**Kick-off: sack palletizing robot on a rail**

Mills and cement works that run their own bagging lines need a palletizing robot arm on a floor-standing rail, with a gripper for paper sacks. It serves several pallet places from one infeed. Their own fitters repair it, so each motor must come off without the arm being dismantled. The whole arm must lift off the rail with the plant's fork truck (1.5 t, forks 150 x 60 mm). We plan 100 a year.

**Work**
- Filled paper sacks of 20 to 70 kg, dusty and porous, 450 an hour over two shifts.
- Tool flange load 180 kg, gripper included.
- Sacks arrive on rollers 60 mm thick at 117 mm pitch.
- Reach at least 2,800 mm from the arm's upright axis to the flange axis.
- Stacks start on a 150 mm pallet and end at 2,000 mm. The top must be reached at 2,400 mm from the axis.
- Travel along the rail at least 2,600 mm.
- Pallets are set down by truck, up to 50 mm out of place. The machine must find them itself.

**Site**
- Floor strip 6,200 x 1,400 mm for the rail's frame, on concrete that is up to 15 mm out of level.
- Complete machine at most 3,300 kg.
- Abrasive dust and occasional hosing: IP65 for the arm and its electrics.
- Supply is 400 V three-phase, 24 V and air at 6 bar, from a control cabinet that others deliver.
- The tool flange has twelve M12 on a 125 mm circle, because the plants own tools that fit it.

**Our shop**
We are a machine builder with welding, sheet metal and machining, and we buy rough castings. The portal mill covers 2,200 mm at one setting, and the press brake folds 3,000 mm.

**Design reasoning**

**What the loads come to**

The gripper will weigh about 96 kg (an estimate). With a 70 kg sack that makes 166 kg, inside the 180 kg allowed. The worst case is the arm stretched level with the sack held outward. 450 sacks an hour leave 8 s for each.

**Rail height**

The rail could lie on the floor or on an underframe. To clear a 2,000 mm stack by 100 mm, the wrist axis must stand about 3,190 mm high. With the bed on the floor the arm's foot would be at about 535 mm, and the flange would reach at best about 2,270 mm over the stack. That misses 2,400 mm. I therefore put the foot at 1,100 mm, where the flange reaches about 2,775 mm.

**Arm layout and the level flange**

The link arm is 1,350 mm and the forearm 1,220 mm, with offsets of 350 and 280 mm. Parallel rods could keep the flange level and save a motor, but their open joints would run in abrasive dust. I drive the wrist with its own sealed joint instead, and the controller ties it to the other two.

**Gripping porous paper**

Suction leaks through dusty paper. Side clamps at a friction of 0.3 need 343 N / 0.3 = 1.1 kN on each side, which squeezes the sack out of shape. Hooks under the sack need neither. Two rakes of five 10 mm tines, 117 mm apart, pass between the rollers, and a plate presses the sack down on them.

With sack and presser both at the points, one tine carries (343 + 188) / 5 = 106 N. At the bar that gives 106 N x 144 mm / 98 mm³ = 156 MPa, which suits hardened stainless steel 420. One rake then needs (343 + 188) N x 0.16 m = 85 Nm. Its 80 mm air cylinder gives about 195 Nm. Bistable valves keep their position if power fails.

The head hangs 580 mm beside the flange axis, so a 3D camera near that axis looks down past the held sack. A swivel turns the sack by ±90°. The price is 70 x 9.81 x 0.58 = 400 Nm more on the wrist, and a swivel gearbox with tapered roller bearings, since head and sack hang from it.

**Torque at each joint**

Each arm joint has a braked servo motor and a cycloidal reducer, whose main bearings carry the joint. The arm's own masses below are estimates.

- **Shoulder:** the load asks 166 x 9.81 x 3.42 m = 5.6 kNm and the arm's own weight about 5.3 kNm. The drive gives 32 Nm x 210 x 0.85 = 5.7 kNm, so it needs help.
- **Elbow:** about 4.8 kNm with the forearm level, against 5.7 kNm.
- **Wrist tilt:** 166 x 9.81 x 0.86 m = 1,400 Nm, against 12 x 156 x 0.85 = 1,590 Nm. The wrist's own weight takes about 45 kg x 9.81 x 0.28 m = 120 Nm of the rest.
- **Flange turn:** no weight to lift. 980 Nm on at most 56 kg m² gives 17 rad/s².
- **Base turn:** 4,300 Nm swings the stretched arm through 90° in about 2.4 s.

**Balancing the shoulder**

A counterweight 0.6 m behind the shoulder would have to weigh 6,800 / (9.81 x 0.6) = 1,150 kg. An oil cylinder with two nitrogen accumulators does the same work. At full lean it pulls 18.8 MPa x 1,885 mm² = 35 kN on a 193 mm lever, or 6.8 kNm, which leaves the drive about 4.1 kNm. With the link arm upright the lever shrinks to 33 mm, as it should.

A fast stroke in a hot hall may reach 266 bar and 50 kN. The barrel's thinnest wall under oil, behind the port's O-ring, then sees about 26.6 x 35 / 7.5 = 124 MPa in S355. The port's bore about triples that locally and each sack cycles it, so its fatigue life is still to be calculated. A plug bursts at 350 bar.

**Castings**

A hundred a year suits sand casting, with 1.5° of draft on the main shells of column, link arm and forearm, and 3 mm of stock on the main machined faces. Base, column and link arm are ductile iron. Near its middle the link arm sees only about 7 MPa, so its 17 mm wall is there for stiffness.

Forearm and wrist housing are aluminium A356. An iron forearm would weigh some 90 kg more and add about 1.6 kNm at the shoulder, which would use up the drive's reserve. Each link's reducer seats are bored to H7, and those at both ends of the link arm in one set-up.

**Bed and carriage**

Solid 120 mm bars as bed beams would weigh 620 kg each, against about 148 kg for tube with an 8 mm wall. The pair would break the mass limit, so bed and underframe are welded tube. The rail seats come in 2,080 mm lengths and the rack seats in 1,105 mm, each within one setting of the portal mill. Folded covers, 3,000 and 2,500 mm long, keep dust off the rails.

The stretched arm tips the carriage with about 13 kNm. Four size 45 runner blocks take it, with roughly 18 kN on the worst one when the arm points over a corner, against a usual static rating of about 100 kN. Sixteen M24 anchors hold the eight feet down.

A 3 kW motor, a 15:1 gearbox and a 45 mm pinion radius give 12 x 15 x 0.85 / 0.045 = 3.4 kN. That moves about 1.65 t at 2 m/s². At 1 m/s this mass carries 825 J, and the two buffers at each end absorb 1,400 J.

**Turning past a full circle**

The base turns ±185°, so a fixed stop would block part of the range. A finger on the reducer's case, which turns with the column, drags a loose dog along a trough and stops at ±187°.

**Cables through moving joints**

The arm's harness rises through a 96 mm tube in the base joint. Because that joint twists it, its motor cores are loose single wires. The flange turns ±350°, which no outside loop could follow, so the tool's power, signals and air cross there by a slip ring. The tool's wiring unplugs from its rotor. A closed chain feeds the carriage.

**Assembly and repair**

Weld and mill the bed and level it on its studs. Lay rails and rack, then fit carriage and chain. Join base and column through their reducer on the bench, set them on the carriage's two pins and tighten eight M24 bolts. Then add link arm, forearm and wrist, pin in the counterbalance, fit the harness and fill the joints with oil. The tool comes last.

Every motor can be reached from outside and is held by four screws; on the track and the swivel a clamping screw in the coupling must be loosened too. The shoulder, elbow and wrist tilt motors hold the brakes, so arm and tool must be slung before they come off. A sling does not hold the link arm down against the counterbalance, whose 6.8 kNm beats the bare arm's 5.3 kNm. Once the arm is slung, and before the shoulder motor is unscrewed, a hose on the counterbalance's filling coupling must let its oil out until the gauge shows 0 bar; it then pulls 0 MPa x 1,885 mm² = 0 kN, and the sling holds the arm. The model that follows lacks the larger head asked for below, which holds up its release. For the whole arm, the truck enters from the rail's far end into 190 x 84 mm slots, whose floor lies 25 mm above the track motor.

**Check against the brief**

- Flange load 180 kg: not yet shown. With its centre 0.5 m from the flange axis the wrist tilt needs 180 x 9.81 x 0.78 + 120 = 1,500 of its 1,590 Nm, on estimated masses; these must be taken from the model, and a stronger drive fitted if they use up the margin. Gripper and sack make 166 kg.
- Sacks of 20 to 70 kg: the weight depends on the same margin, and the size is missed for the heaviest and for flour. At 1.4 kg/l, 70 kg fill 50 l (as do 30 kg of flour at about 0.6 kg/l), which would need a sack 1.2 m long in the 310 x 133 mm between the hooks. The rakes must stand further apart, on longer tines, to suit the plants' largest sack; tine stress, head weight and wrist tilt must be worked out anew, with at most 14 kg left at the flange.
- Reach: met, 3,195 of 2,800 mm.
- Stack: met, about 2,775 of 2,400 mm at the top; the first layer is also in reach, with the wrist 1.86 m from the shoulder, of 2.57 m.
- Travel: met, 3,000 of 2,600 mm.
- Floor strip: met, 5,510 x 1,240 in 6,200 x 1,400 mm.
- Uneven floor: met for the bed, which the studs lift by up to 38 mm; feet that stand over a hollow must be packed with grout, and their anchors set that much higher.
- Mass: to be tested. The estimate is about 3.2 t, close to the limit; the model's data say 2.92 t. The parts must be summed anew with the larger head, and the sills lightened if they pass 3.3 t.
- Fork truck: to be tested. The forks fit and the arm weighs about 1.1 t (estimate), but its axis stands some 0.75 m ahead of the truck, where the truck may lift less than its 1.5 t. The arm must be turned across the truck and folded over its base, clear of the mast, and the load plate must allow 1.1 t at the distance then worked out.
- Motor change: met; for the shoulder motor the counterbalance must be drained first and pumped up again afterwards.
- Roller pitch, flange pattern and supplies: met; 10 mm tines pass gaps of 117 - 60 = 57 mm, the flange has twelve M12 on 125 mm, and all runs on 400 V, 24 V and 6 bar.
- 450 sacks an hour: to be tested near the infeed, but missed where each sack needs the full travel. At 1 m/s, 3 m and back take 2 x 3.5 = 7 of the 8 s; that needs a faster track drive or nearer pallet places.
- Finding displaced pallets, and IP65: to be tested. The junction box's throat plates lack a gasket and must first get one.

**Weak spots**

- The shut hooks leave a space about 310 mm wide at the bottom and 133 mm high. Bulkier sacks do not fit.
- The harness over the base joint flexes tightly and is a wearing part. Its life, and that of reducers and bearings, isn't shown yet and must be worked out for 450 x 16 = 7,200 sacks a day.
- The arm's buffers only catch a jogged axis. At working speed the software limits and brakes must stop it. I ask the cabinet's builder for safety-rated limits, which toward the end of its range let each axis run only so fast that the brakes still stop the loaded arm short of the buffers; the stopping angles must be measured before the release, and the slower ends cost some time.
- With this gripper the controller keeps the flange between -130° and 190°. From 190° to 230° (and -170° to -130°) two conduits would meet, and the angles beyond could only be reached through there. It also bars poses in which the tines would strike the rail.

design.py (build123d, millimetres) builds the pieces and their assembly, and ends with product, the parts list, where each made piece names the folder of its shop programs. Its other words: bodies: what moves as one, the first standing still; joins: how the copies of a body hold; joints: a tree, each at 0 in the pose drawn; stops: copies that meet at the end of a range; loops: pins that close a linkage; couples: gears, screws, belts and cables; order: each copy with the way it comes from, and how far; show: about six seconds of the product at work; stands: false if it is held, hung or bolted down; mounted: what a wall, door or bench holds; carries: the load of its use; yearly: how many are made in a year; spec: the ratings, loads, sizes and flows of such a product; drives: what moves each axis; tools: tool points with their payload; harnesses: wires and cables with their ends, holds and runs, cut to length. Part 1 of 6:

FILE: design.py
"""Five-axis palletizing arm on a rack-driven track, with an offset hook gripper for paper sacks."""
import math
from bisect import bisect
from contextlib import contextmanager
from functools import cache
from itertools import accumulate
from typing import NamedTuple

from build123d import *


UP = (Align.CENTER, Align.CENTER, Align.MIN)
DOWN = (Align.CENTER, Align.CENTER, Align.MAX)
PITCH = {3: 0.5, 4: 0.7, 5: 0.8, 6: 1, 8: 1.25, 10: 1.5, 12: 1.75, 16: 2, 20: 2.5, 24: 3}
CLEAR = {3: 3.4, 4: 4.5, 5: 5.5, 6: 6.6, 8: 9, 10: 11, 12: 13.5, 16: 17.5, 20: 22, 24: 26}
SINK = {4: 8, 5: 10, 6: 11, 8: 15, 10: 18, 12: 20, 16: 26, 24: 46}
WASHERS = {8: (8.4, 21, 4), 10: (10.5, 25, 4), 24: (25, 44, 4), 30: (31, 56, 5)}  # the small ones spread the reducer screws' heads on aluminium, to 130 MPa
CONTACT_WASHERS = {6: (6.1, 14, 1.3), 8: (8.2, 18, 1.4)}  # their teeth bite through the coat.
EARTH_BOSS, EARTH_RING = (6, 16, 12), 2  # a weld-on boss with a bare face, and the ring terminal under its screw.
STOCK = 3  # on cast faces that are machined
LEAD = 0.6  # lead-in chamfer of seats
EDGE_BREAK = 0.3  # on cut edges that a hand meets
SEAL_MOUTH = (1.5, 30)  # length and angle of the lead-in to a shaft seal's seat
CLINCH = {4: (5.4, 7.9, 2), 5: (6.4, 8.7, 2), 6: (8.7, 11, 4)}  # self-clinching nuts: hole, body, height
GASKET_T, SPACER = 3, (5.3, 9, 2)  # closed-cell foam


class Holes(NamedTuple):
    """Like holes in one face, whose z points out of the metal."""
    face: Plane
    at: list
    d: float
    depth: float
    kind: str = "through"  # or blind, tapped, tapped through, reamed, reamed through, counterbore, bored, seat, seal seat, faced
    fine: float = 0  # pitch of a fine thread

    @property
    def pitch(self):
        return self.fine or PITCH[self.d]

    @property
    def lead(self):
        """Length and angle of the lead-in."""
        return {"seat": (LEAD, 45), "bored": (LEAD, 45), "seal seat": SEAL_MOUTH}.get(self.kind)

    def places(self, lift=0):
        return [self.face.location * Pos(x, y, lift) for x, y in self.at]


def top(z, x=0, y=0):
    return Plane((x, y, z), (1, 0, 0), (0, 0, 1))


def under(z, x=0, y=0):
    return Plane((x, y, z), (1, 0, 0), (0, 0, -1))


def right(y, x=0, z=0):
    return Plane((x, y, z), (1, 0, 0), (0, -1, 0))


def left(y, x=0, z=0):
    return Plane((x, y, z), (1, 0, 0), (0, 1, 0))


def front(x, y=0, z=0):
    return Plane((x, y, z), (0, 1, 0), (1, 0, 0))


def back(x, y=0, z=0):
    return Plane((x, y, z), (0, -1, 0), (-1, 0, 0))


def polar(r, degrees):
    return r * math.cos(math.radians(degrees)), r * math.sin(math.radians(degrees))


def ring(d, count, first=None):
    return [polar(d / 2, (180 / count if first is None else first) + k * 360 / count) for k in range(count)]


def grid(dx, dy, x=0, y=0):
    return [(x + i * dx / 2, y + j * dy / 2) for i, j in ((-1, -1), (1, -1), (1, 1), (-1, 1))]


def pair(dx, y=0, x=0):
    return [(x - dx / 2, y), (x + dx / 2, y)]


def slip(d):
    """The H7 seat for a unit's spigot, near the middle of its tolerance."""
    return d + 0.02


CENTRE = [(0, 0)]

# ---- Axes. In each link x points forward, y to its left and z up.
BASE_Z = 1100
A2_X, A2_Z = 350, 675
LINK, FOREARM = 1350, 1220
A6_X, FLANGE_Z = 280, -250
A1, A2, A3, A6 = -105, -90, 141, 15
BASE_TURN = 90
A5 = -A2 - A3
RANGES = {axis: [low - pose, high - pose] for axis, pose, low, high in (("A1", A1, -185, 185), ("A2", A2, -140, -5), ("A3", A3, 0, 155), ("A5", A5, -115, 35), ("A6", A6, -350, 350))}


# ---- Servo motors: z = 0 at the flange's face, the shaft toward -z. Insides
class Motor(NamedTuple):
    name: str
    side: float
    length: float
    spigot: float
    circle: float
    screw: int
    flange: float
    shaft: float
    reach: float
    kg: float
    size: str
    plugs: str  # the way its two sockets are turned


BIG = Motor("AC servo motor 400 V 6.7 kW 32 Nm, 80 Nm peak, to 4200 rpm, with 24 V brake, resolver and temperature sensor", 190, 335, 180, 215, 12, 16, 28, 40, 26, "Main", "side")
UPRIGHT = BIG._replace(plugs="front")
SMALL = Motor("AC servo motor 400 V 3 kW 12 Nm, 30 Nm peak, to 4500 rpm, with 24 V brake, resolver and temperature sensor", 130, 230, 110, 145, 8, 12, 16, 32, 9.5, "Wrist", "front")
MINI = Motor("AC servo motor 400 V 750 W 2.4 Nm, 7 Nm peak, to 3000 rpm, with 24 V brake, resolver and temperature sensor", 80, 170, 70, 90, 6, 9, 14, 28, 3.2, "Swivel", "rear")


# ---- Cycloidal reducers: z = 0 at the case's seat, the motor toward +z. Insides
class Reducer(NamedTuple):
    name: str
    outside: float
    flange: float  # thickness of the case's flange
    spigot: float
    nose: float  # length of the spigot
    room: float  # depth of the gear chamber
    length: float  # from the seat to the output face
    hub: float  # diameter of the output face
    case_screws: tuple  # circle, count, thread
    hub_screws: tuple
    pins: tuple  # circle, diameter, eccentricity
    disc: float
    teeth: tuple  # module, sun, planet
    crank: float
    bore: float = 0
    spur: tuple = ()  # module, pinion, wheel of a hollow reducer's first stage
    ball: tuple = ()  # bore, outside and width of the two ball bearings of its centre gear

    @property
    def discs_top(self):
        return self.nose - round(0.24 * (self.length + self.nose))

    @property
    def discs_bottom(self):
        return self.discs_top - 2 * self.disc - 1.5

    @property
    def bearing(self):
        return round(0.15 * (self.length + self.nose))

    @property
    def ball_z(self):
        """Where they begin: one in the carrier, the other in the casting over the gear."""
        return self.nose + 1 - self.ball[2], self.nose + 2 * GEAR_WIDTH + 2

    @property
    def sump(self):
        """The height of the lowest oil, between the lip seal and the outer main bearing."""
        return (8 + SEAL_HIGH - self.length + self.discs_bottom - self.bearing) / 2

    @property
    def case_ring(self):
        return ring(*self.case_screws[:2])

    @property
    def hub_ring(self):
        return ring(*self.hub_screws[:2])

    @property
    def crank_r(self):
        return self.teeth[0] * (self.teeth[1] + self.teeth[2]) / 2

    @property
    def offset(self):
        return self.spur[0] * (self.spur[1] + self.spur[2]) / 2

    @property
    def sun_ratio(self):
        return 1 + PINS * self.teeth[2] / self.teeth[1]

    @property
    def ratio(self):
        return -self.sun_ratio * self.spur[2] / self.spur[1] if self.spur else self.sun_ratio


PINS, GEAR_WIDTH, PILOT, SEAL_HIGH = 40, 12, 4, 8
GEAR_PLAY, GEAR_BOSS = 0.3, 12  # a centre gear's end play, and the wall of the boss round its upper bearing
RV_A1 = Reducer("hollow cycloidal reducer 4300 Nm with main bearings", 480, 85, 400, 12, 46, 105, 330, (444, 18, 12), (290, 16, 16), (360, 14, 3), 24, (2, 69, 48), 40, 110, (2.5, 16, 104), (120, 150, 16))
RV_MAIN = Reducer("cycloidal reducer 5700 Nm 210:1 with main bearings", 326, 30, 284, 36, 58, 75, 236, (304, 24, 12), (196, 24, 12), (260, 12, 2.4), 22, (1.75, 13, 68), 36)
RV_A5 = Reducer("cycloidal reducer 1600 Nm 156:1 with main bearings", 204, 20, 168, 30, 52, 45, 136, (186, 16, 8), (112, 12, 10), (150, 7, 1.4), 12, (1, 16, 62), 22)
RV_A6 = Reducer("hollow cycloidal reducer 980 Nm with main bearings", 250, 42, 204, 32, 66, 49, 176, (228, 12, 8), (156, 12, 8), (186, 8, 1.6), 12, (1.25, 60, 36), 20, 66, (2, 20, 82), (70, 90, 10))


# ---- Planetary reducers with a flange output: z = 0 at their seat
class Planetary(NamedTuple):
    name: str
    ratio: float
    side: float
    length: float
    spigot: float
    screws: tuple  # pitch of the square, thread
    hub: tuple  # diameter, reach, screw circle, thread
    motor: Motor
    kg: float


TRACK_GEAR = Planetary("planetary reducer 15:1 380 Nm", 15, 140, 130, 110, (114, 10), (80, 30, 50, 8), SMALL, 9)
SWIVEL_GEAR = Planetary("planetary reducer 40:1 130 Nm with tapered roller bearings", 40, 100, 110, 80, (80, 6), (66, 25, 46, 6), MINI, 3.6)

# ---- Underframe
TRACK_LENGTH, TRACK_FAR = 5500, 750
TRACK_MID, TRACK_NEAR = TRACK_FAR - TRACK_LENGTH / 2, TRACK_FAR - TRACK_LENGTH
TRAVEL = 3000
SILL, SILL_WALL, SILL_X, SILL_Z = 150, 5, 500, (205, 465)
TIE, TIE_WALL = 100, 6
LEG_Y = [TRACK_MID + y for y in (-2220, -465, 465, 2220)]  # a post stands over each leg; both are of the sills' own tube, so that wall bears on wall
FOOT, FOOT_STUDS, FOOT_STUD = (240, 290, 20), [(90, -112), (90, 112)], 50
STUD_X, STUD_Y, STUD_LENGTH = 472, [TRACK_MID + 730 * (k - 3.5) for k in range(8)], 150
PAD, CAP_T = (130, 200, 25), 5

# ---- Bed
BEAM, BEAM_WALL, BEAM_X, BEAM_Z = 120, 8, 367, 650
BED_LOW, BED_IN, BED_OUT = BEAM_Z - BEAM / 2, BEAM_X - BEAM / 2, BEAM_X + BEAM / 2
LUG, LUG_Z = (90, 100, 25), 606
BED_TIE_Y = [600, -170, -1000, -1670, -2670, -3470, -4470]
STRAP_X = -190  # the earthing bosses for the cabinet and the underframe
RAIL_X, RAIL_SEAT, RAIL = 360, (70, 22), (45, 38)  # size 45 profile rail
RAIL_Z = BEAM_Z + BEAM / 2 + RAIL_SEAT[1]
RAIL_LENGTH, RAIL_MID, RAIL_PITCH = 4140, -TRAVEL / 2, 105
RAIL_SCREWS = [(0, RAIL_PITCH * (k - 19.5)) for k in range(40)]
SEAT_GAP = 20  # the seats of rails and rack are laid in lengths that the portal mills at one setting of the bed
RAIL_SEAT_PITCH, RACK_SEAT_PITCH, STOP_SEAT = 20 * RAIL_PITCH, 1125, 150
BLOCK, BLOCK_Y, BLOCK_SCREWS = (86, 140, 70), 310, grid(60, 60)  # ISO 12090-1, size 45, high and narrow: four M10
STOP, STOP_SCREWS, BUFFER_Z, TRACK_BUFFER = (60, 100, 110), grid(34, 60), 812, (80, 80)
OVERRUN = 100  # from the end of the travel to the buffers: the braking distance from full speed. The limit switches trip after 10
RACK_MODULE, RACK_TEETH, RACK_SIDE, RACK_Z, PINION_TEETH = 3, 360, 29, 720, 30
RACK_LENGTH, RACK_BAR = RACK_TEETH * RACK_MODULE * math.pi, (20, 30)
RACK_SCREWS = [(10, 125 * (k - 13)) for k in range(27)]  # backlash is set by shifting the rack in their clearance
DRIVE_X, DRIVE_Y = -BED_IN + RACK_SIDE - RACK_MODULE + RACK_MODULE * PINION_TEETH / 2, 505
RACK_MID = DRIVE_Y - 159 * RACK_MODULE * math.pi
COVER_T, COVER_TOP, COVER_LOW, COVER_WIDE, COVER_LENGTHS, COVER_SCREW_Z = 3, 860, 634, 115, (3000, 2500), 670
TRAY_T, TRAY_WIDE, TRAY_HIGH, TRAY_LENGTH, TRAY_FAR = 2, 310, 34, 1800, -1150
TRAY_Z = BED_LOW + TIE
TRAY_SCREWS = [(x, y - TRAY_FAR) for y in BED_TIE_Y[3:5] for x in (-135, 135)]
DUCT_LENGTH, DUCT_HIGH, DUCT_SCREWS = 545, 84, [(-60, 20), (-400, 20)]
# Under the duct's hood a welded box with a gasketed lid closes the backs of the sockets
INLET_BOX, INLET_Y, INLET_WALL_T, INLET_RIM = (300, 240, 64), -20, 3, (18, 5)
ENTRY, ENTRY_WINDOW, ENTRY_SCREWS = (236, 58, 15), (196, 42), grid(218, 36)
CHAIN_PITCH, CHAIN_WIDE, CHAIN_HIGH, CHAIN_PIN, CHAIN_START, CHAIN_FLAT = 83, 240, 64, 30, -1770, 18
CHAIN_BEND = [16, 49, 82, 114, 147]  # each link's heading through the bend, then its slope in the sagging upper run
CHAIN_SAG = [4, -1, -3, -4, -4, -4, -3, -3, -2, -2, -1, -1, 0, 0, 1, 2, 3, 5, 6, 7, 7, 8, 8, 8, 8, 7, 7, 6, 4, 0, 0]
CHAIN_Z = TRAY_Z + TRAY_T + CHAIN_HIGH / 2
CHAIN_SCREW_X, LANES, RELIEF_Y, SWITCH_X = 112, (-82, 30), (BED_TIE_Y[3], -700), 230

# ---- Carriage
DECK, DECK_TONGUE, TONGUE_Y = (820, 800, 25), (624, 1050), 65  # the tongue carries the drive, and its ends trip the limit switches
STRIKER = (80, 70, 12)
STOP_Y = [RAIL_MID + way * ((TRAVEL + DECK[1] + STOP[1]) / 2 + STRIKER[2] + OVERRUN + TRACK_BUFFER[1]) for way in (1, -1)]
BLOCK_SEAT, CROWN_SEAT = 2, 1.5  # milled off the welded carriage, over the runner blocks and under the base
DECK_Z = RAIL_Z + BLOCK[2] - BLOCK_SEAT
RISER, RISER_T, CROWN, CROWN_CORNER, CROWN_T = (584, 600), 15, 850, 90, 25 - CROWN_SEAT
CROWN_OPENING = 400
RISER_Z = DECK_Z + DECK[2]
RISER_HIGH = BASE_Z - CROWN_T - RISER_Z
RISER_PORT = (195, 1015 - RISER_Z, 44)
SHELF, SHELF_X, GUSSET, GUSSET_X = (350, 540, 12), -45, (330, 200), 90
SHELF_EARTHS = {"carriage": (-50, -635, 0), "shelf": (105, -630, 150), "shelf edge": (-205, -450, 180)}  # x, y and the way the wire leaves

# ---- Base: x toward the track's far end
BASE_SIDE, BASE_CORNER, BASE_FOOT, BASE_WALL = 830, 125, 32, 13
BASE_RELIEF = 834  # between the four pads under the corners
A1_SEAT = 335
BASE_TOP = A1_SEAT - RV_A1.length
BASE_PLANS = [(BASE_FOOT - 4, 398, 200, 406), (BASE_TOP - 8, 275, 150, 392)]  # height; half length in the middle and at the sides; half width
BASE_DECK = 200  # underside of the plate that carries A1
FORK_Y, FORK_Z, FORK_W, FORK_H = 282, 152, 190, 84
BOX_X = -290  # the junction box's seat
BASE_BOLTS = grid(754, 528) + grid(528, 754)  # eight M24 on a 920 circle
SOCKET_ROOM = 62  # kept free round each bolt
BASE_PINS, BASE_PIN_HEAD, BASE_PIN_SHANK = [(320, 320), (-320, -320)], (20, 25), (12, 18)
THROAT, THROAT_GROMMET = (180, 110, 110), 80  # cable window: width, height, middle
THROAT_PLATE, THROAT_SCREWS = (104, 152), grid(104, 136)  # two halves close it once the harness is clamped
FINGER_R, FINGER_Z, FINGER_D, FINGER_WIDE, FINGER_BLADE = 264, 274, 44, 30, 240  # the A1 stop's finger, and the foot of the zeroing blade under it
# The finger drags a loose dog along a trough at the rear, until the dog's buffer meets the trough's end at 187 degrees either way.
DOG_X, DOG_Z, DOG_TRAVEL, DOG_PLAY = -246, 178, 69, 0.5
DOG_FOOT, DOG_BODY, DOG_NOSE, DOG_BUFFER, DOG_BUFFER_AT = (60, 100, 21.5), (45, 100, 58), (30, 40, 112), (40, 40), (-5, 38)
KEEPER, KEEPER_X, KEEPER_SCREWS = (38, 240, 20), -211, [(7, 30 * k - 105) for k in range(8)]  # the drive's peak torque lifts it with 24 kN
# A1's oil is let out through the carrier, between two hub screws, and along a gallery to a plug in the front recess.
RECESS_X, DRAIN_ANGLE, DRAIN_D, DRAIN_Z = 250, 22.5, 10, 207
DRAIN_AT = polar(RV_A1.hub_screws[0] / 2, DRAIN_ANGLE)
BASE_EARTH_AT, BASE_EARTH_BOSS = (-310, 360), (22, 4)  # the earthing strap's boss
BOX_T, BOX_WIDE, BOX_LOW, BOX_HIGH, BOX_LIP = 3, 370, (-565, 22), (-480, 335), 30
BOX_SCREWS = grid(230, 110)
PANEL_HIGH = 322
PANEL_SCREWS, LID_AT, LID, LID_SCREWS = grid(330, 294), (122, 0), (116, 268), grid(96, 244, 122)
POWER_AT, ROUND_SOCKETS, EARTH_AT = (-50, 62), [(35, 114), (35, 68), (35, 22)], (25, -50)
BOARD, BOARD_AT, BOARD_STANDOFF = (160, 100, 1.6), (70, 262), 10
BOARD_SCREWS = grid(150, 90)
BOARD_PLUGS, BOARD_PLUG_Y = {name: 26 * k - 68 for k, name in enumerate(("cabinet", "A1", "A2", "A3", "A5", "A6"))}, -32

# ---- Column
TABLE_TOP, COLUMN_WALL = 405, 20
A2_SEAT, A2_MOTOR = -20, 80  # y of the reducer's and the motor's seat
# the cheek's rows: z, x0, x1, y0, y1
CHEEK_ROWS = [(*r, (5, 7), 60) for r in [
    (362, -110, 175, 0, 160), (385, -140, 222, -10, 176), (430, -152, 320, -12, 190), (510, -115, 442, -12, 202), (598, -58, 520, -12, 210), (680, 2, 542, -12, 214),
    (770, 82, 521, -12, 208), (830, 160, 478, -12, 192), (868, 240, 434, -8, 160), (886, 296, 394, 6, 122), (892, 326, 368, 28, 96)]]
CHEEK_BAY = (112, 119, 130)  # the cheek gives way to the A1 motor and the harness: x, y, corner radius
EGG = [(170, 0), (120, 120), (0, 170), (-120, 120), (-182, 10), (-196, -90), (-140, -166), (0, -174), (120, -120)]  # the motor's pocket, about A2
CHEEK_PANELS, PANEL_PROUD = [(98, 632, 100, 68), (48, 502, 226, 50)], 1.5  # raised for the rating plate and the maker's name: x, z, width, height
TABLE_LUG, TABLE_LUG_AT = (60, 90, 36), (228, 128, 382)  # on the table's rim: radius, angle, top
TAIL_X, TAIL_Z, TAIL_Y, TAIL_R = -485, 610, (-204, -154, -70), 68
# the tail's struts: x, z0, z1, -y0, -y1
UPPER_STRUT = [(-500, 584, 666, 96, 160), (-440, 590, 672, 16, 100), (-360, 596, 678, -92, -14), (-260, 604, 682, -166, -112), (-150, 610, 690, -177, -123), (-50, 608, 708, -174, -118), (30, 610, 738, -174, -118), (110, 640, 775, -168, -116)]
THRUST_STRUT = [(*row, 112, 170) for row in [(-500, 556, 660), (-440, 522, 652), (-360, 472, 622), (-280, 414, 586), (-200, 352, 546), (-120, 352, 500), (-50, 370, 452), (10, 386, 400)]]  # parallel to the counterbalance in plan
LOWER_STRUT = [(-500, 554, 630, 100, 156), (-440, 486, 600, 20, 94), (-360, 442, 546, -88, -14), (-260, 402, 492, -160, -102), (-180, 380, 466, -170, -116), (-90, 384, 460, -168, -118)]
BUFFER_D, BUFFER_HIGH = 34, 22  # they catch an axis that is jogged past its range; from working speed the software's limits and the brakes stop it
A2_BUFFERS, A2_BUFFER_R, A2_BUFFER_Y = [(2, -1), (98, 1)], 228, -44  # angle about the axis, and the way each faces
A3_BUFFERS, A3_BUFFER_R, A3_BUFFER_Y = [(-11, -1), (168, 1)], (196, 235), -118
A5_BUFFERS, A5_BUFFER_R, A5_BUFFER_Y = [(152, -1), (218, 1)], 150, 28
GUIDE_X, GUIDE_Z, GUIDE_T = -385, 405, 10  # the conduit guide's seat under the tail
GUIDE_SCREWS = [(0, 30), (0, -10)]
# A zeroing cartridge stands in a lug of one link, and its pin drops into a notch on the other. Notches
GAUGE_LUG, GAUGE_REACH, GAUGE_GAP = 16, 24, 2  # thickness of the lug; from its seat to the notched face; the pin's lift at rest
MASTERING = {"A1": 0, "A2": -90, "A3": 125, "A5": 0, "A6": 0}
A2_GAUGE_AT, A3_NOTCH_AT, A5_GAUGE_AT, A6_GAUGE_Z = (157, -41), (198, -4), (40, -2), 12  # angle and y; radius and angle; angle and y; height over the flange's face

# ---- Link arm: x from A2 to A3, z to the rear. Rows: x, z0, z1, -y0, -y1
LINK_WALL, LINK_PART = 17, 235
BELL_LINING = (10, 6)  # the bell's wall is so much thicker under the counterbalance's ears, and toward the hub
A2_HUB, A3_SEAT = A2_SEAT - RV_MAIN.length, -90
A3_HUB = A3_SEAT - RV_MAIN.length
LINK_ROWS = [(*r, 5, LINK_PART) for r in [
    (-200, -200, 200, 100, 335), (20, -200, 200, 100, 335), (200, -182, 192, 106, 335), (385, -150, 172, 132, 335), (630, -121, 160, 158, 333),
    (880, -108, 160, 168, 330), (1100, -114, 161, 170, 327), (1335, -154, 160, 170, 325), (1508, -154, 160, 170, 325)]]
LINK_ENDS = dict(start=(200, "z"), end=(157, "z"), at=Plane.XZ)
LINK_FLUTE = [(285, 8, 28, 335.5, 350), (420, -16, 52, 329, 356), (650, -34, 74, 324, 362), (850, -36, 80, 321, 360), (960, -24, 68, 321, 354), (1045, 12, 32, 329, 343)]
LINK_MOUTH = [(130, -215), (10, -190), (-80, -155), (-215, -138)]  # x, y of the bell's rim
LINK_ARCH = (110, -40, 215)  # x of the arch's crown and feet, half its span; the crown clears the hub screws
LINK_MIDDLE = 20
LINK_BOSSES, LINK_CORE_HOLE = grid(156, 160, 546, LINK_MIDDLE), (930, LINK_MIDDLE)
LINK_FLOOR, CUP_D = 28, 252
LINK_FLATS = [(1085, 1, -319), (235, -1, -327)]  # half-moon flats: x of the straight side, the way they bulge, y of the floor
TIE_LUGS, TIE_LUG_Y, TIE_LUG_R, TIE_LUG_PITCH = (48, -40), -282, 170, 18  # two pierced lugs on the head's rim
HUB_RELIEF = 156  # cast hollow in the middle of each hub seat
A2_STRIKERS, STRIKER_LUG = (110.5, 204.5), (32, 80)  # they meet the buffers 2 degrees past the range
CRANK_PIN, BALANCER_Y, EYE_WIDTH, PIN_D, EAR_Y, PIN_END = (10, 200), -230, 50, 40, (-310, -150), -179

# ---- Counterbalance: z along it from the tail pin. Insides
BARREL, BARREL_D, BORE_D, ROD_D, GLAND_THREAD, GLAND_DEEP = (125, 495), 95, 70, 50, 76, 16
PISTON, EYE_THREAD, TAIL_THREAD = (148, 192), (24, 2, 28), (30, 2, 42)
ROD_FLATS, CAP_FLATS = (41, 16), 85  # for spanners
STROKE, PORT_Z, FLAT = 256, 453, 44  # the A2 buffer is met at 236 of the stroke, and is flat at 254
MANIFOLD, MANIFOLD_HIGH, MANIFOLD_WIDE, GALLERY = (385, 430, 480), (70, 126), 170, 104
ACCUMULATOR, ACCUMULATOR_PITCH = (126, 170), 128

# ---- Forearm: x from A3 to A5
FORE_WALL, FORE_PART = 13, 38
A3_MOTOR, A5_SEAT, A5_MOTOR = 110, 10, 100
A5_HUB = A5_SEAT - RV_A5.length
FORE_ROWS = [(*r, (4, 3), FORE_PART) for r in [
    (-190, -150, 172, -101, 88), (30, -166, 174, -104, 88), (230, -134, 154, -100, 89),
    (500, -108, 126, -84, 104), (780, -108, 98, -66, 112), (1000, -118, 90, -54, 115), (1200, -126, 98, -48, 116), (1336, -124, 102, -48, 116)]]
FORE_ENDS = dict(start=(95, "dome"), end=(114, "z"), at=Plane.XZ)
FORE_RIB = [(200, 91, 96, 66, 74), (300, 88, 102, 54, 74), (480, 77, 90, 40, 58), (670, 65, 70, 30, 36)]  # x, y0, y1, z0, z1
FORE_PADS = [(-150, 196), (235, 174)]  # x and top of the pads for added loads
FORE_HORN = [(150, -125), (110, -188), (20, -240), (-8, -225), (10, -150)]
TIP_COVER, TIP_COVER_T, TIP_PORT = (1192, 270, 178, -120), 3, (1140, -9, 80)  # middle, length, width, y of its seat
TIP_SCREWS, TIP_FLOOR = grid(90, 158) + pair(250), 18
WRIST_SWING = 132  # radius kept free for the wrist's cheek
TIP_FILLET = 30  # where the tip steps down to the A5 seat
FORE_BOSSES, FORE_BOSS_Y = [(260, 85), (470, 45), (545, 62), (795, -36), (985, 0)], -120
FORE_CORE_HOLE, CORE_HOLE_D = (350, -20), 56

# ---- Wrist housing: about A5
WRIST_R, WRIST_BARREL_R, WRIST_TOP = 116, 130, -90
FLANGE_T, FLANGE_D = 16, 184
FLANGE_SCREWS, FLANGE_PINS = ring(125, 12, 0), ring(125, 2, 15)
A6_SEAT = FLANGE_Z + FLANGE_T + RV_A6.length
A6_MOTOR = -80
NECK_ROWS = [(20, -112, 104, -94, -18, 4), (85, -150, 62, -96, -18, 4), (140, -172, -10, -106, -8, 4), (195, -180, -80, -114, 30, 4), (260, -180, -94, -120, 60, 4)]
A5_STRIKERS = (26.6, -96.6)  # they meet the buffers 2 degrees past the range
CLAMP_PLATE, CLAMP_PLATE_AT = (58, 64, 8), (-109, 177, -132)  # y, x and z of its seat
PASSAGE = {RV_A1: 96, RV_A6: 58}  # bores of the cable tubes
TUBE_SEALS = {RV_A1: (105, 130, 12), RV_A6: (65, 85, 10)}  # DIN 3760
TUBE_COLLAR = (4, 3)
# The tool's supply crosses A6 by a slip ring with an air way, which hangs in the cable tube from its connector head.
SLIP_RING_HEAD, SLIP_RING_FOOT, SLIP_RING_Y, SLIP_RING_PILOT, SLIP_RING_D, SLIP_RING_FLATS = (88, 76, 30), (118, 82, 6), -8, 60, 55, 48

# ---- Tool frame: about the flange, x toward the head
FRAME_X, FRAME_WIDE, FRAME_HIGH, TUBE, TUBE_T = (-130, 700), 250, 315, 40, 4
RAIL_CAP_GAP = 0.2  # a cap welded flush in each end of a rail keeps the frame's corners square
FRAME_Y, FRAME_GAP = (FRAME_WIDE - TUBE) / 2, FRAME_WIDE - 2 * TUBE
STAY_X, STAY, BRIDGE_X, LOW_BRIDGE_X = 275, 16, 400, 60
CLAMP_PAD, CLAMP_PAD_Z = (25, 40, 15), -100
MOUNT, SWIVEL_PLATE, SWIVEL_X = (260, 20), (140, 15), 580
CAMERA, CAMERA_AT, CAMERA_SCREWS = (310, 90, 126), (36, -257), pair(200)

# ---- Gripper head: about the swivel's axis
HEAD_TOP = -FRAME_HIGH + SWIVEL_PLATE[1] - SWIVEL_GEAR.hub[1]
HEAD_T, HEAD_ROOF, HEAD_PLATE, HEAD_Z = 12, (360, 200), (380, 520), -535
ROOF_T = 20  # head and sack hang from its middle
PILLAR, PILLARS = 30, grid(330, 170)
SHAFT_Y, SHAFT_D, SHAFT_LENGTH, PILLOW_X, PILLOW_HIGH, PILLOW_PITCH, PILLOW_FOOT = 200, 25, 410, 169, 36, 90, 10
SHAFT_Z, SHAFT_PLAY = HEAD_Z - HEAD_T - PILLOW_HIGH, 0.04
ARM_X, ARM_T, HUB_D, LEVER, CROSS_PIN, PIVOT_D = 190, 20, 50, (55, 55), 8, 10
BAR, BAR_TOP = (500, 25, 50), -44
# The lever is welded on a long hub, and the hub by two feet on the tine bar: shaft and cross pins carry none of the rake's torque
LEVER_HUB, LEVER_FOOT_X, LEVER_FOOT_T = (36, 104), 35, 25
TINE_D, TINE_X = 10, [117 * k for k in range(-2, 3)]
TINE_STRAIGHT, TINE_R, TINE_BEND, TINE_TIP, TINE_THREAD, TINE_BEVEL = 148, 60, 80, 70, 14, 15
TINE_LAND, TINE_OPEN, TINE_SHUT = 0.6, -35, 10  # open, the points stand 495 apart beside the sack; shut, they lie level under it
TINE_PIN, TINE_PIN_Z = (4, 24), 14  # crosses bar and shank so far under the bar's top, and clocks the hook
TINE_BORE, TINE_STROKE, TINE_OUT = 80, 60, 46.5  # the rod is so far out while the tines hang plumb
FORK_AT, FORK = (45, -380), (44, 32, 49)
PRESSER, PRESSER_Z, PRESSER_X, PRESSER_STROKE = (340, 160, 6), -666, 145, 50  # holds the sack down on the tines
PUSHER, PUSHER_SCREWS = (60, 96), grid(38, 38)
VALVES, VALVES_AT = (80, 110, 56), (-94, -165)
SENSOR = (6, 5, 70)  # reads a piston's magnet over its whole stroke, from a slot in the barrel

# ---- Conduit clamps: bore, height of the axis over the seat, stud, tilt
CLAMPS = {"Large clamp": (64, 62, 10, 0), "Trunk clamp": (54, 55, 10, 0), "Middle clamp": (39, 55, 10, 0), "Small clamp": (29, 36, 8, 0),
          "Large angle clamp": (64, 70, 10, 40), "Middle angle clamp": (39, 70, 10, 35), "Small angle clamp": (29, 45, 8, 30)}
CLAMP_STUD = 12


# ---------------------------------------------------------------- Lofted bodies and common features
def section(x, y0, y1, z0, z1, n, mid, slope, side):
    """The outline across X at x: y0 to y1 wide at height mid, z0 to z1 high. n: 2 an ellipse, 3 full, 6 nearly square; (above, below) if they differ. Both halves lean in from mid by slope, the draft."""
    y, half, edges = (y0 + y1) / 2, (y1 - y0) / 2, []
    for high, power in zip((z1 - mid, z0 - mid), n if isinstance(n, tuple) else (n, n)):
        if abs(high) < 1e-6:
            edges.append(Edge.make_line((x, y1, mid), (x, y0, mid)))
            continue
        lean = min(slope * abs(high), 0.6 * half)
        turns = [k * math.pi / 400 for k in range(401)]
        rise = [abs(math.sin(t)) ** (2 / power) if 0 < k < 400 else 0 for k, t in enumerate(turns)]
        fine = [Vector(x, y + (half - lean * r) * math.copysign(abs(math.cos(t)) ** (2 / power), math.cos(t)), mid + high * r) for t, r in zip(turns, rise)]
        run = [0, *accumulate((b - a).length for a, b in zip(fine, fine[1:]))]
        spots = [(bisect(run, s := run[-1] * k / 12) - 1, s) for k in range(1, 12)]
        points = [fine[0], *(fine[i] + (fine[i + 1] - fine[i]) * ((s - run[i]) / (run[i + 1] - run[i])) for i, s in spots), fine[-1]]
        ways = [Vector(0, -lean, way * high).normalized() * (run[-1] / 12) for way in (1, -1)]
        edges.append(Edge.make_spline(points, ways, parameters=list(range(13)), scale=False))
    return Wire([edges[side < 0], Edge.make_line((x, y0, mid), (x, y1, mid))] if side else edges)


def rounded(s, depth, how):
    """Rows that close the end s over depth: a "dome", a barrel about "y" or "z" (which narrows at its tip, for draft), or "flat" with an edge of that radius."""
    x, y0, y1, z0, z1, n, mid = s
    y, out = (y0 + y1) / 2, []
    for f in (0.12, 0.2, 0.3, 0.4, 0.5, 0.6, 0.7, 0.8, 0.87, 0.93, 0.97, 0.99, 1):
        fy, fz = {"dome": (f, f), "y": (1, f), "z": (f, 1 - (1 - f) ** 4 * 1.3), "flat": (1, 1)}[how]
        edge = abs(depth) * (1 - f) * (how == "flat")
        out.append((x + depth * (1 - math.sqrt(1 - f * f)), y + (y0 - y) * fy + edge, y + (y1 - y) * fy - edge, mid + (z0 - mid) * fz + edge, mid + (z1 - mid) * fz - edge, n, mid))
    return out


def even(rows):
    """Rows at even steps, on curves that pass through the given ones and never overshoot them: a loft through uneven sections bulges."""
    flat = [(*r[:5], *(r[5] if isinstance(r[5], tuple) else (r[5], r[5])), r[6]) for r in rows]
    steps = [math.hypot(b[0] - a[0], max(abs(v - u) for u, v in zip(a[1:5], b[1:5]))) for a, b in zip(flat, flat[1:])]
    rates = [[(v - u) / h for u, v in zip(a, b)] for a, b, h in zip(flat, flat[1:], steps)]
    slopes = [rates[0], *([2 * p * q / (p + q) if p * q > 0 else 0 for p, q in zip(a, b)] for a, b in zip(rates, rates[1:])), rates[-1]]
    out, count = [], min(max(round(sum(steps) / 15), 20), 40)
    for i in range(count):
        s, k = i * sum(steps) / (count - 1), 0
        while k < len(steps) - 1 and s > steps[k]:
            s, k = s - steps[k], k + 1
        t, h = s / steps[k], steps[k]
        r = [(1 + 2 * t) * (1 - t) ** 2 * a + t * (1 - t) ** 2 * h * p + t * t * (3 - 2 * t) * b + t * t * (t - 1) * h * q for a, b, p, q in zip(flat[k], flat[k + 1], slopes[k], slopes[k + 1])]
        out.append((*r[:5], (r[5], r[6]), r[7]))
    return out


def laid(rows, wall, start, end, past):
    rows = [(*r[:5], r[5] if len(r) > 5 else 2.5, r[6] if len(r) > 6 else (r[3] + r[4]) / 2) for r in rows]
    if wall:
        slope = lambda k, i: (rows[min(k + 1, len(rows) - 1)][i] - rows[max(k - 1, 0)][i]) / (rows[min(k + 1, len(rows) - 1)][0] - rows[max(k - 1, 0)][0])
        rows = [(r[0], *(r[i] + wall * math.hypot(1, slope(k, i)) * (1 if i % 2 else -1) for i in range(1, 5)), *r[5:]) for k, r in enumerate(rows)]
    for way, how in ((1, start), (-1, end)):
        first, rest = (rows[0], rows[1:]) if way > 0 else (rows[-1], rows[-2::-1])
        first = (first[0] + way * (wall if how else -past * bool(wall)), *first[1:])
        rows = ((rounded(first, way * max(how[0] - wall, 1), how[1]) if how else [first]) + rest)[::way]
    return even(rows)


def body(rows, wall=0.0, start=None, end=None, side=0, past=1.0, draft=1.5, at=Plane.XY):
    """A smooth solid along X through rows (x, y0, y1, z0, z1, n, mid); n and mid may be left off; mid = z0 (a flat bottom) is for solid bodies with square or dome ends only.
    start, end: (depth, "dome", "y", "z" or "flat") closes that end inside the first or last x, round or with an edge radius, and the next row lies further in than depth; None cuts it square and leaves it open.
    With wall: the room inside, which runs past an open end. side: 1 or -1 gives only what lies above or below mid; a room then reaches 1 past it, so that a half shell is the one less the other. at: where X, Y and Z lie."""
    rows = [(*r[:6], r[6] - side * bool(wall)) for r in laid(rows, wall, start, end, past)]
    near = [(rows[max(k - 1, 0)], rows[min(k + 1, len(rows) - 1)]) for k in range(len(rows))]
    steep = [min(math.hypot(1, max(abs(b[1] - a[1]), abs(b[2] - a[2])) / (b[0] - a[0])), 4) for a, b in near]
    return Solid.make_loft([at * section(*r, math.tan(math.radians(draft)) * s, side) for r, s in zip(rows, steep)])


def boss(face, d, depth, at=CENTRE, edge=0, mode=Mode.ADD):
    """Round metal from a face inward, with its outer edge rounded."""
    plug = Solid.make_cylinder(d / 2, depth, Plane.XY.offset(-depth))
    if edge:
        plug = plug.fillet(edge, [plug.edges().sort_by(Axis.Z)[-1]])
    add([plug.moved(face.location * Pos(x, y)) for x, y in at], mode=mode)


def bore(face, d, depth, at=CENTRE):
    """A flat-bottomed bore from a face inward."""
    boss(face, d, depth, at, mode=Mode.SUBTRACT)


def pad(face, w, h, depth, r=0, at=CENTRE, mode=Mode.ADD):
    """A rectangle with corners of radius r, from a face inward."""
    with BuildSketch(face) as plan:
        with Locations(*at):
            RectangleRounded(w, h, r) if r else Rectangle(w, h)
    extrude(plan.sketch, depth, dir=-face.z_dir, mode=mode)


def bevelled_pad(face, w, h, depth, r):
    """A cast pad that is milled down to this face, which leaves 1 of its bevel as a broken edge."""
    with BuildPart() as block:
        pad(face.offset(STOCK), w, h, depth, r)
        chamfer(block.faces().sort_by(Axis(face.origin, face.z_dir))[-1].edges(), STOCK + 1)
    add(block.part)


def break_edges(piece, axis=Axis.Z):
    """Breaks both ends of the walls that run through a piece along that axis."""
    span = lambda shape: shape.bounding_box().size.dot(axis.direction)
    walls = [face for face in piece.faces() if span(face) > span(piece.part) / 2]
    chamfer([edge for wall in walls for edge in wall.edges() if span(edge) < 0.01], EDGE_BREAK)


def prism(face, corners, depth, r=0, mode=Mode.ADD):
    """A polygon with corners of radius r, from a face inward."""
    with BuildSketch(face) as plan:
        Polygon(*corners, align=None)
        if r:
            fillet(plan.vertices(), r)
    extrude(plan.sketch, depth, dir=-face.z_dir, mode=mode)


def turned(profile, mode=Mode.ADD):
    """A profile (r, z) revolved about z."""
    with BuildSketch(Plane.XZ) as half:
        Polygon(*profile, align=None)
    revolve(half.sketch, Axis.Z, mode=mode)


def drill(*patterns):
    """Cuts patterns of holes. Blind ones end in the drill's point, and the tap drill runs three pitches past the thread."""
    for h in patterns:
        r, point = h.d / 2, math.tan(math.radians(20))
        if h.kind == "tapped":
            core, deep = (h.d - h.pitch) / 2, h.depth + 3 * h.pitch
            end = [(core, -h.depth), (core, -deep), (0, -deep - core * point)]
        else:
            end = [(0, -h.depth - r * {"blind": math.tan(math.radians(31)), "reamed": point}.get(h.kind, 0))]
        mouth = [(r + h.lead[0] * math.tan(math.radians(h.lead[1])), 0), (r, -h.lead[0])] if h.lead else [(r, 0)]
        half = Face(Wire.make_polygon([(x, 0, z) for x, z in [(0, 0), *mouth, (r, -h.depth), *end]]))
        tool = Solid.revolve(half, 360, Axis.Z)
        add([tool.moved(place) for place in h.places()], mode=Mode.SUBTRACT)


# ---------------------------------------------------------------- The arm's castings
def octagon(side, corner):
    a, b = side / 2, side / 2 - corner
    return [(a, -b), (a, b), (b, a), (-b, a), (-a, b), (-a, -b), (-b, -a), (b, -a)]


def base_hull(inset, low, high):
    """The base's body between two heights: flat sides, and a conical front and rear."""
    (z0, *foot), (z1, *crown) = BASE_PLANS
    with BuildPart() as hull:
        for z in (low, high):
            middle, side, half = (a + (b - a) * (z - z0) / (z1 - z0) - inset for a, b in zip(foot, crown))
            with BuildSketch(top(z)) as plan:
                with BuildLine():
                    ThreePointArc((side, -half), (middle, 0), (side, half))
                    Line((side, half), (-side, half))
                    ThreePointArc((-side, half), (-middle, 0), (-side, -half))
                    Line((-side, -half), (side, -half))
                make_face()
                fillet(plan.vertices(), 40 - inset)
        loft()
        fillet(hull.edges().group_by(Axis.Z)[-1], 14 - inset / 2)
    return hull.part


def faced(face, d):
    """Cast stock that is milled off down to this face."""
    return Holes(face.offset(STOCK + 1), CENTRE, d, STOCK + 1, "faced")


def case_seat(face, rv):
    return [faced(face, rv.outside + 30), Holes(face, CENTRE, slip(rv.spigot), rv.nose + 1, "seat")]


def hub_seat(face, rv):
    return [faced(face.offset(PILOT), rv.hub + 62), Holes(face.offset(PILOT), CENTRE, slip(rv.hub), PILOT, "seat")]


def gear_seats(face, rv):
    """Over a hollow reducer's seat: the end of the roof's boss, and in it the seats of the centre gear's bearing and of the tube's seal."""
    (_, outside, wide), (_, seal, high) = rv.ball, TUBE_SEALS[rv]
    mouth, deep = face.offset(-rv.ball_z[1] - 1), wide - 1 + GEAR_PLAY
    return [faced(mouth, outside + 2 * GEAR_BOSS + 4), Holes(mouth, CENTRE, slip(outside), deep, "seat"), Holes(mouth.offset(-deep), CENTRE, seal, high + 2, "seal seat")]


def gear_boss(seats):
    """The cast boss for these seats."""
    _, bearing, seal = seats
    boss(bearing.face.offset(STOCK), round(bearing.d) + 2 * GEAR_BOSS, 20)
    for seat in (bearing, seal):
        bore(seat.face.offset(STOCK), round(seat.d) - 2 * STOCK, seat.depth)


def motor_screws(face, m):
    return Holes(face, ring(m.circle, 4), m.screw, m.screw + 10, "tapped")


def motor_seat(face, m):
    return [Holes(face, CENTRE, slip(m.spigot), PILOT, "seat"), motor_screws(face, m)]


def screwed(face, at, size, grip, sunk, washer=False):
    """Clearance holes through grip, and spot faces or counterbores that come down to this face."""
    return [Holes(face.offset(sunk), at, WASHERS[size][1] + 1 if washer else SINK[size], sunk, "counterbore"), Holes(face, at, CLEAR[size], grip + 0.5)]


def plug_holes(face, at, depth):
    return Holes(face, at, 10, depth, "tapped through", 1)


def stud_hole(face, size=10):
    """For a clamp or buffer on a cast face."""
    return Holes(face.offset(4), CENTRE, size, CLAMP_STUD + 7, "tapped")


def buffer_seat(angle, way, r, y, x=0, z=0):
    (u, w), (du, dw) = polar(r, angle), polar(way, angle + 90)
    return Plane((x + u, y, z + w), (0, 1, 0), (du, 0, dw))


def radial(angle, r, y, x=0):
    """A face that looks away from an axis along y."""
    (u, w), (du, dw) = polar(r, angle), polar(1, angle)
    return Plane((x + u, y, w), (0, 1, 0), (du, 0, dw))


def gauge_hole(face):
    return Holes(face.offset(2), CENTRE, 8, GAUGE_LUG + 2, "tapped through")


def notch(face):
    """The cone that a zeroing cartridge's pin drops into."""
    return Holes(face, CENTRE, 6, 0.5, "blind")


DOWEL = (6, 16)  # clocks each reducer's case and hub to its link
DOWEL_SLOT = (DOWEL[0] + 2, slip(DOWEL[0]), DOWEL[1] / 2 + 1)  # length, width, depth: it points at the axis, so that the spigot alone centres the reducer


def dowel_place(face, screws, angle=180):
    """On a reducer's screw circle, between two screws; x points away from the axis."""
    return Plane(face.location * Rot(0, 0, angle) * Pos(screws[0] / 2, 0))


def dowel_slots(*places):
    with BuildSketch(*places) as plan:
        SlotOverall(*DOWEL_SLOT[:2])
    extrude(plan.sketch, -DOWEL_SLOT[2], mode=Mode.SUBTRACT)


BOX_SEAT = back(BOX_X, 0, THROAT[2])
BOX_THREADS = Holes(BOX_SEAT, BOX_SCREWS, 8, 15, "tapped")
THROAT_THREADS = Holes(BOX_SEAT, THROAT_SCREWS, 5, 12, "tapped")
FOOT_CLAMP = under(THROAT[2] + CLAMPS["Trunk clamp"][1], -205)
TROUGH = (DOG_FOOT[0] + DOG_PLAY, DOG_FOOT[1] + 2 * (DOG_BUFFER[1] + DOG_TRAVEL), DOG_FOOT[2] + DOG_PLAY)
TROUGH_FLOOR, KEEPER_SEAT = top(DOG_Z, DOG_X), top(DOG_Z + TROUGH[2], KEEPER_X)
KEEPER_BAY, TROUGH_TOP = (KEEPER[0] + 3, KEEPER[1] + 8), DOG_Z + DOG_BODY[2] + 2
KEEPER_THREADS = Holes(KEEPER_SEAT, KEEPER_SCREWS, 10, 22, "tapped")
DRAIN_SEAT = Holes(top(BASE_TOP), [DRAIN_AT], 16, 1.5, "counterbore")
DRAIN_THREAD = Holes(front(RECESS_X, DRAIN_AT[1], DRAIN_Z), CENTRE, 16, 12, "tapped", 1.5)
DRAIN_WAYS = [Holes(DRAIN_THREAD.face, CENTRE, 12, round(RECESS_X - DRAIN_AT[0]) + 2, "blind"), Holes(top(BASE_TOP), [DRAIN_AT], DRAIN_D, BASE_TOP - DRAIN_Z, "blind")]
BASE_EARTH = Holes(top(BASE_FOOT + BASE_EARTH_BOSS[1]), [BASE_EARTH_AT], 6, 12, "tapped")
A1_GAUGE = under(FINGER_BLADE - GAUGE_REACH, *polar(FINGER_R, MASTERING["A1"]))
BASE_CUTS = [
    *hub_seat(top(BASE_TOP), RV_A1), *screwed(under(BASE_DECK), RV_A1.hub_ring, 16, BASE_TOP - BASE_DECK, 5),
    *screwed(top(BASE_FOOT - 2), BASE_BOLTS, 24, BASE_FOOT - 2, 4), Holes(top(BASE_FOOT), BASE_PINS, 20, BASE_FOOT, "reamed through"),
    BOX_THREADS, stud_hole(FOOT_CLAMP), DRAIN_SEAT, Holes(BASE_EARTH.face.offset(STOCK), BASE_EARTH.at, 30, STOCK, "counterbore")]
BASE_JIG = [THROAT_THREADS, KEEPER_THREADS, DRAIN_THREAD, *DRAIN_WAYS, BASE_EARTH, gauge_hole(-A1_GAUGE.offset(-GAUGE_LUG))]
BASE_DOWEL = dowel_place(top(BASE_TOP), RV_A1.hub_screws)


def trough(stock):
    """The dog's trough and the bay of its keeper, less so much on each face."""
    for floor, (w, length) in ((TROUGH_FLOOR, TROUGH[:2]), (KEEPER_SEAT, KEEPER_BAY)):
        pad(floor.offset(70), w - 2 * stock, length - 2 * stock, 70 - stock, 8 - stock, mode=Mode.SUBTRACT)

@cache
def base_casting():
    crown, ceiling = BASE_PLANS[1][0], FOOT_CLAMP.origin.Z
    with BuildPart() as room:
        add(base_hull(BASE_WALL + 2, -10, crown - BASE_WALL))
        pad(front(500), FORK_W + 2 * BASE_WALL + 30, FORK_H + 2 * BASE_WALL + 60, 1000, 30, pair(2 * FORK_Y + 30, FORK_Z + 30), Mode.SUBTRACT)
        boss(under(BASE_DECK - STOCK), RV_A1.hub + 4, 60, mode=Mode.SUBTRACT)
        boss(FOOT_CLAMP, 34, 60, mode=Mode.SUBTRACT)
        pad(front(BOX_X + BASE_WALL + 10), 420, 600, 300, mode=Mode.SUBTRACT)
        pad(front(500, 0, 180), 240, 200, 265, 30, mode=Mode.SUBTRACT)
        bore(top(80), SOCKET_ROOM + 2 * BASE_WALL, 100, BASE_BOLTS[4:])
    with BuildPart() as casting:
        prism(top(BASE_FOOT), octagon(BASE_SIDE, BASE_CORNER), BASE_FOOT + STOCK, 40)
        fillet(casting.edges().group_by(Axis.Z)[-1], 5)
        pad(top(2).rotated((0, 0, 45)), BASE_RELIEF, BASE_RELIEF, 10, mode=Mode.SUBTRACT)
        add(base_hull(0, BASE_PLANS[0][0], crown))
        boss(top(BASE_TOP + PILOT + STOCK), RV_A1.hub + 50, 30)
        pad(front(BOX_X + 5), 390, 600, 300, mode=Mode.SUBTRACT)  # the junction box's bay
        pad(BOX_SEAT.offset(STOCK), THROAT[0] + 90, THROAT[1] + 50, 12, 15)
        add(room.part, mode=Mode.SUBTRACT)
        pad(front(500), FORK_W, FORK_H, 1000, 22, pair(2 * FORK_Y, FORK_Z), Mode.SUBTRACT)  # fork slots
        bore(top(crown), SOCKET_ROOM, crown - BASE_FOOT, BASE_BOLTS[4:])
        pad(top(crown, BOX_X + 58), 110, TROUGH[1] + 52, crown - ceiling, 12)
        pad(top(TROUGH_TOP, BOX_X + 34), 62, 40, 30, 12, [(0, side * (TROUGH[1] / 2 + 6)) for side in (-1, 1)])  # the trough's ends stand as high as the buffers
        trough(STOCK)
        boss(BASE_EARTH.face.offset(STOCK), BASE_EARTH_BOSS[0], 12, BASE_EARTH.at)
        boss(DRAIN_THREAD.face, 30, 26)
        boss(DRAIN_THREAD.face, 22, DRAIN_WAYS[0].depth - 24)
        pad(front(500, 0, 195), 210, 200, 500 - RECESS_X, 20, mode=Mode.SUBTRACT)  # recess in the front
        pad(A1_GAUGE, 64, 32, GAUGE_LUG, 10, [(-16, 0)])
        pad(BOX_SEAT.offset(10), *THROAT[:2], 45, 25, mode=Mode.SUBTRACT)
        bore(top(BASE_TOP + 20), RV_A1.bore + 2 * TUBE_COLLAR[0] + 6, 80)
    return casting.part


@cache
def make_base():
    with BuildPart() as base:
        add(base_casting())
        pad(top(0), 900, 900, 10, mode=Mode.SUBTRACT)
        pad(BOX_SEAT.offset(10), 300, 180, 10, mode=Mode.SUBTRACT)
        trough(0)
        drill(*BASE_CUTS, *BASE_JIG)
        dowel_slots(BASE_DOWEL)
    return base.part


A1_MOTOR_SEAT, A2_MOTOR_SEAT = top(TABLE_TOP + 11, -RV_A1.offset), left(A2_MOTOR, A2_X, A2_Z)
A1_THREADS, A1_GEAR_SEATS = Holes(under(A1_SEAT), RV_A1.case_ring, 12, 28, "tapped"), gear_seats(under(A1_SEAT), RV_A1)
TAIL_FACE, TAIL_BACK, GUIDE_SEAT = right(TAIL_Y[0], TAIL_X, TAIL_Z), left(TAIL_Y[1] - 2, TAIL_X, TAIL_Z), under(GUIDE_Z, GUIDE_X, 30)
GUIDE_THREADS = Holes(GUIDE_SEAT, GUIDE_SCREWS, 8, 18, "tapped")
CHEEK_THREADS = Holes(left(210, 48, 571), pair(35), 6, 15, "tapped")  # spare fixing points, closed by screws
A2_BUFFER_SEATS = [buffer_seat(*b, A2_BUFFER_R, A2_BUFFER_Y, A2_X, A2_Z) for b in A2_BUFFERS]
STRUT_CLAMP, TAIL_CLAMP = left(160, -290, 640), top(TAIL_Z + TAIL_R + 4, TAIL_X, -170)
COLUMN_PLUGS = [plug_holes(top(TABLE_TOP - 4), [(40, -165), (120, -120)], 26), plug_holes(A2_MOTOR_SEAT, [(0, 112), (0, -112)], 38)]
COLUMN_CUTS = [
    *case_seat(under(A1_SEAT), RV_A1), A1_THREADS, *A1_GEAR_SEATS,
    *motor_seat(A1_MOTOR_SEAT, BIG), *case_seat(right(A2_SEAT, A2_X, A2_Z), RV_MAIN),
    Holes(A2_MOTOR_SEAT.offset(4), CENTRE, 262, 4, "seat"), *motor_seat(A2_MOTOR_SEAT, BIG),
    *screwed(A2_MOTOR_SEAT.offset(-10), RV_MAIN.case_ring, 12, A2_MOTOR - A2_SEAT - 10, 14),
    faced(TAIL_FACE, 2 * TAIL_R + 10), Holes(TAIL_FACE, CENTRE, PIN_D, TAIL_Y[1] - TAIL_Y[0], "bored"),
    Holes(TAIL_BACK.offset(4), CENTRE, WASHERS[30][1] + 2, 4, "counterbore"), *COLUMN_PLUGS]
COLUMN_JIG = [GUIDE_THREADS, CHEEK_THREADS, stud_hole(STRUT_CLAMP), stud_hole(TAIL_CLAMP), *(stud_hole(f, 8) for f in A2_BUFFER_SEATS)]
COLUMN_DOWELS = [dowel_place(under(A1_SEAT), RV_A1.case_screws, 0), dowel_place(right(A2_SEAT, A2_X, A2_Z), RV_MAIN.case_screws)]


def cheek_bay(wall):
    x, y, r = (v + wall for v in CHEEK_BAY)
    pad(top(1000, x - 250, y - 250), 500, 500, 1000 - TABLE_TOP + 10, r, mode=Mode.SUBTRACT)


@cache
def column_casting():
    table_r, hub = RV_A1.outside / 2, RV_MAIN.outside + 24
    with BuildPart() as room:
        add(body(CHEEK_ROWS[:-2], COLUMN_WALL, at=Plane.ZX))
        cheek_bay(COLUMN_WALL)
        pad(top(TABLE_TOP + 2), 1200, 800, 200, mode=Mode.SUBTRACT)
        prism(right(-100, A2_X, A2_Z), [(0, 0), (190, -320), (400, 0), (400, 400)], 400, mode=Mode.SUBTRACT)
        boss(A2_MOTOR_SEAT.offset(STOCK + 4), hub - 4, 120, mode=Mode.SUBTRACT)
        for angle in (160, 225):  # ribs from the hub to the shell
            pad(Plane(right(-20, A2_X, A2_Z).location * Rot(0, 0, angle)), 400, COLUMN_WALL, 85, at=[(300, 0)], mode=Mode.SUBTRACT)
    with BuildPart() as swell:
        with BuildSketch(Plane.XZ):
            with BuildLine():
                Polyline((176, 466), (176, 388), (table_r - 4, 380))
                ThreePointArc((table_r - 4, 380), (218, 432), (176, 466))
            make_face()
        revolve(axis=Axis.Z, revolution_arc=96)
    with BuildPart() as panels:
        for x, z, w, h in CHEEK_PANELS:
            pad(left(230, x, z), w, h, 56, 4)
        add(Pos(0, PANEL_PROUD) * body(CHEEK_ROWS, at=Plane.ZX), mode=Mode.INTERSECT)
    with BuildPart() as casting:
        add(body(CHEEK_ROWS, at=Plane.ZX))
        add(panels.part)
        cheek_bay(0)
        boss(top(TABLE_TOP - 4), 2 * table_r, TABLE_TOP - 4 - A1_SEAT + STOCK, edge=14)
        add(swell.part, rotation=(0, 0, 40))
        pad(top(TABLE_LUG_AT[2]).rotated((0, 0, TABLE_LUG_AT[1])), *TABLE_LUG, 12, [(TABLE_LUG_AT[0], 0)])
        for strut in (UPPER_STRUT, LOWER_STRUT, THRUST_STRUT):
            add(body([(*row, 4) for row in strut], draft=0, at=Plane.XZ))
        boss(left(TAIL_Y[2], TAIL_X, TAIL_Z), 2 * TAIL_R, TAIL_Y[2] - TAIL_Y[0] + STOCK, edge=10)
        boss(STRUT_CLAMP, 34, 36)
        boss(TAIL_CLAMP, 34, 16)
        boss(CHEEK_THREADS.face, 18, 14, CHEEK_THREADS.at, edge=2)
        pad(GUIDE_SEAT, 30, 70, 90, 10, [(0, 10)])
        bore(left(TAIL_Y[1] + 140, TAIL_X, TAIL_Z), 88, 140)
        boss(right(A2_SEAT - STOCK, A2_X, A2_Z), hub, 30)
        boss(left(186, A2_X, A2_Z), hub + 12, 100, edge=5)  # rim of the motor's pocket
        pad(A1_MOTOR_SEAT.offset(STOCK), BIG.side + 4, BIG.side + 4, 36, 25)
        for angle, way in A2_BUFFERS:  # horns that carry the buffers
            horn = [polar(r, angle - way * behind) for r, behind in ((180, 0), (A2_BUFFER_R + 20, 0), (A2_BUFFER_R + 16, 8), (196, 24), (180, 24), (181, 12))]
            prism(right(A2_BUFFER_Y - 20, A2_X, A2_Z), horn[::-way], 78, 4)
        add(room.part, mode=Mode.SUBTRACT)
        with BuildSketch(right(A2_MOTOR + STOCK, A2_X, A2_Z)):
            with BuildLine():
                Spline(*EGG, periodic=True)
            make_face()
        extrude(amount=250, dir=(0, 1, 0), mode=Mode.SUBTRACT)
        bore(Plane((70, 5, 520), z_dir=(-1, -1, 0)), 90, 90)  # way for the A2 motor's cables
        bore(under(A1_SEAT - STOCK), RV_A1.spigot - 2 * STOCK, RV_A1.room + STOCK + 2)
        boss(top(TABLE_TOP + 9), TUBE_SEALS[RV_A1][1] + 26, 20, edge=6)
        gear_boss(A1_GEAR_SEATS)
        bore(top(TABLE_TOP + 20), PASSAGE[RV_A1] + 4, 60)
        bore(A1_MOTOR_SEAT.offset(10), 70, 60)
        bore(right(A2_SEAT - STOCK, A2_X, A2_Z), RV_MAIN.spigot - 2 * STOCK, RV_MAIN.room + STOCK + 8)
        bore(A2_MOTOR_SEAT.offset(10), 70, 60)
    return casting.part


@cache
def make_column():
    with BuildPart() as column:
        add(column_casting())
        pad(A1_MOTOR_SEAT.offset(10), BIG.side + 10, BIG.side + 10, 10, mode=Mode.SUBTRACT)
        drill(*COLUMN_CUTS, *COLUMN_JIG)
        dowel_slots(*COLUMN_DOWELS)
    return column.part


EAR_FACE = right(EAR_Y[0], *CRANK_PIN)
BELL_CLAMPS = [right(A2_HUB - LINK_FLOOR - STOCK, 40, z) for z in (-44, 44)]
CUP_CLAMPS = [right(A3_HUB - LINK_FLOOR - STOCK - 30, LINK + x, z) for x, z in ((-8, 32), (-52, -42))]
A2_GAUGE = radial(A2_GAUGE_AT[0], RV_MAIN.outside / 2 + GAUGE_REACH, A2_GAUGE_AT[1])
A3_NOTCH = right(A3_BUFFER_Y - 14, *polar(*A3_NOTCH_AT))  # on the forearm
A3_GAUGE = Plane((Pos(LINK, 0) * Rot(0, MASTERING["A3"], 0) * A3_NOTCH.offset(GAUGE_REACH).location).position, (1, 0, 0), (0, -1, 0))
TIE_LUG_FACES = [Plane(right(TIE_LUG_Y, LINK).location * Rot(0, 0, angle)) for angle in TIE_LUGS]
LINK_PLUG, SLING_LUG = left(-163, *LINK_CORE_HOLE), right(-270, 165, 210)
LINK_CUTS = [
    *hub_seat(left(A2_HUB), RV_MAIN), *hub_seat(left(A3_HUB, LINK), RV_MAIN), Holes(LINK_PLUG, CENTRE, CORE_HOLE_D, 24, "seat"),
    *screwed(right(A2_HUB - LINK_FLOOR), RV_MAIN.hub_ring, 12, LINK_FLOOR, 6), *screwed(right(A3_HUB - LINK_FLOOR, LINK), RV_MAIN.hub_ring, 12, LINK_FLOOR, 6),
    Holes(EAR_FACE.offset(12), CENTRE, 64, 12, "seat"), Holes(EAR_FACE, CENTRE, PIN_D, PIN_END - EAR_Y[0], "bored"),
    Holes(right(PIN_END, *CRANK_PIN), CENTRE, EYE_THREAD[0], EAR_Y[1] - PIN_END + 7, "tapped through", EYE_THREAD[1]),
    Holes(right(-342), LINK_BOSSES, 10, 12, "tapped")]
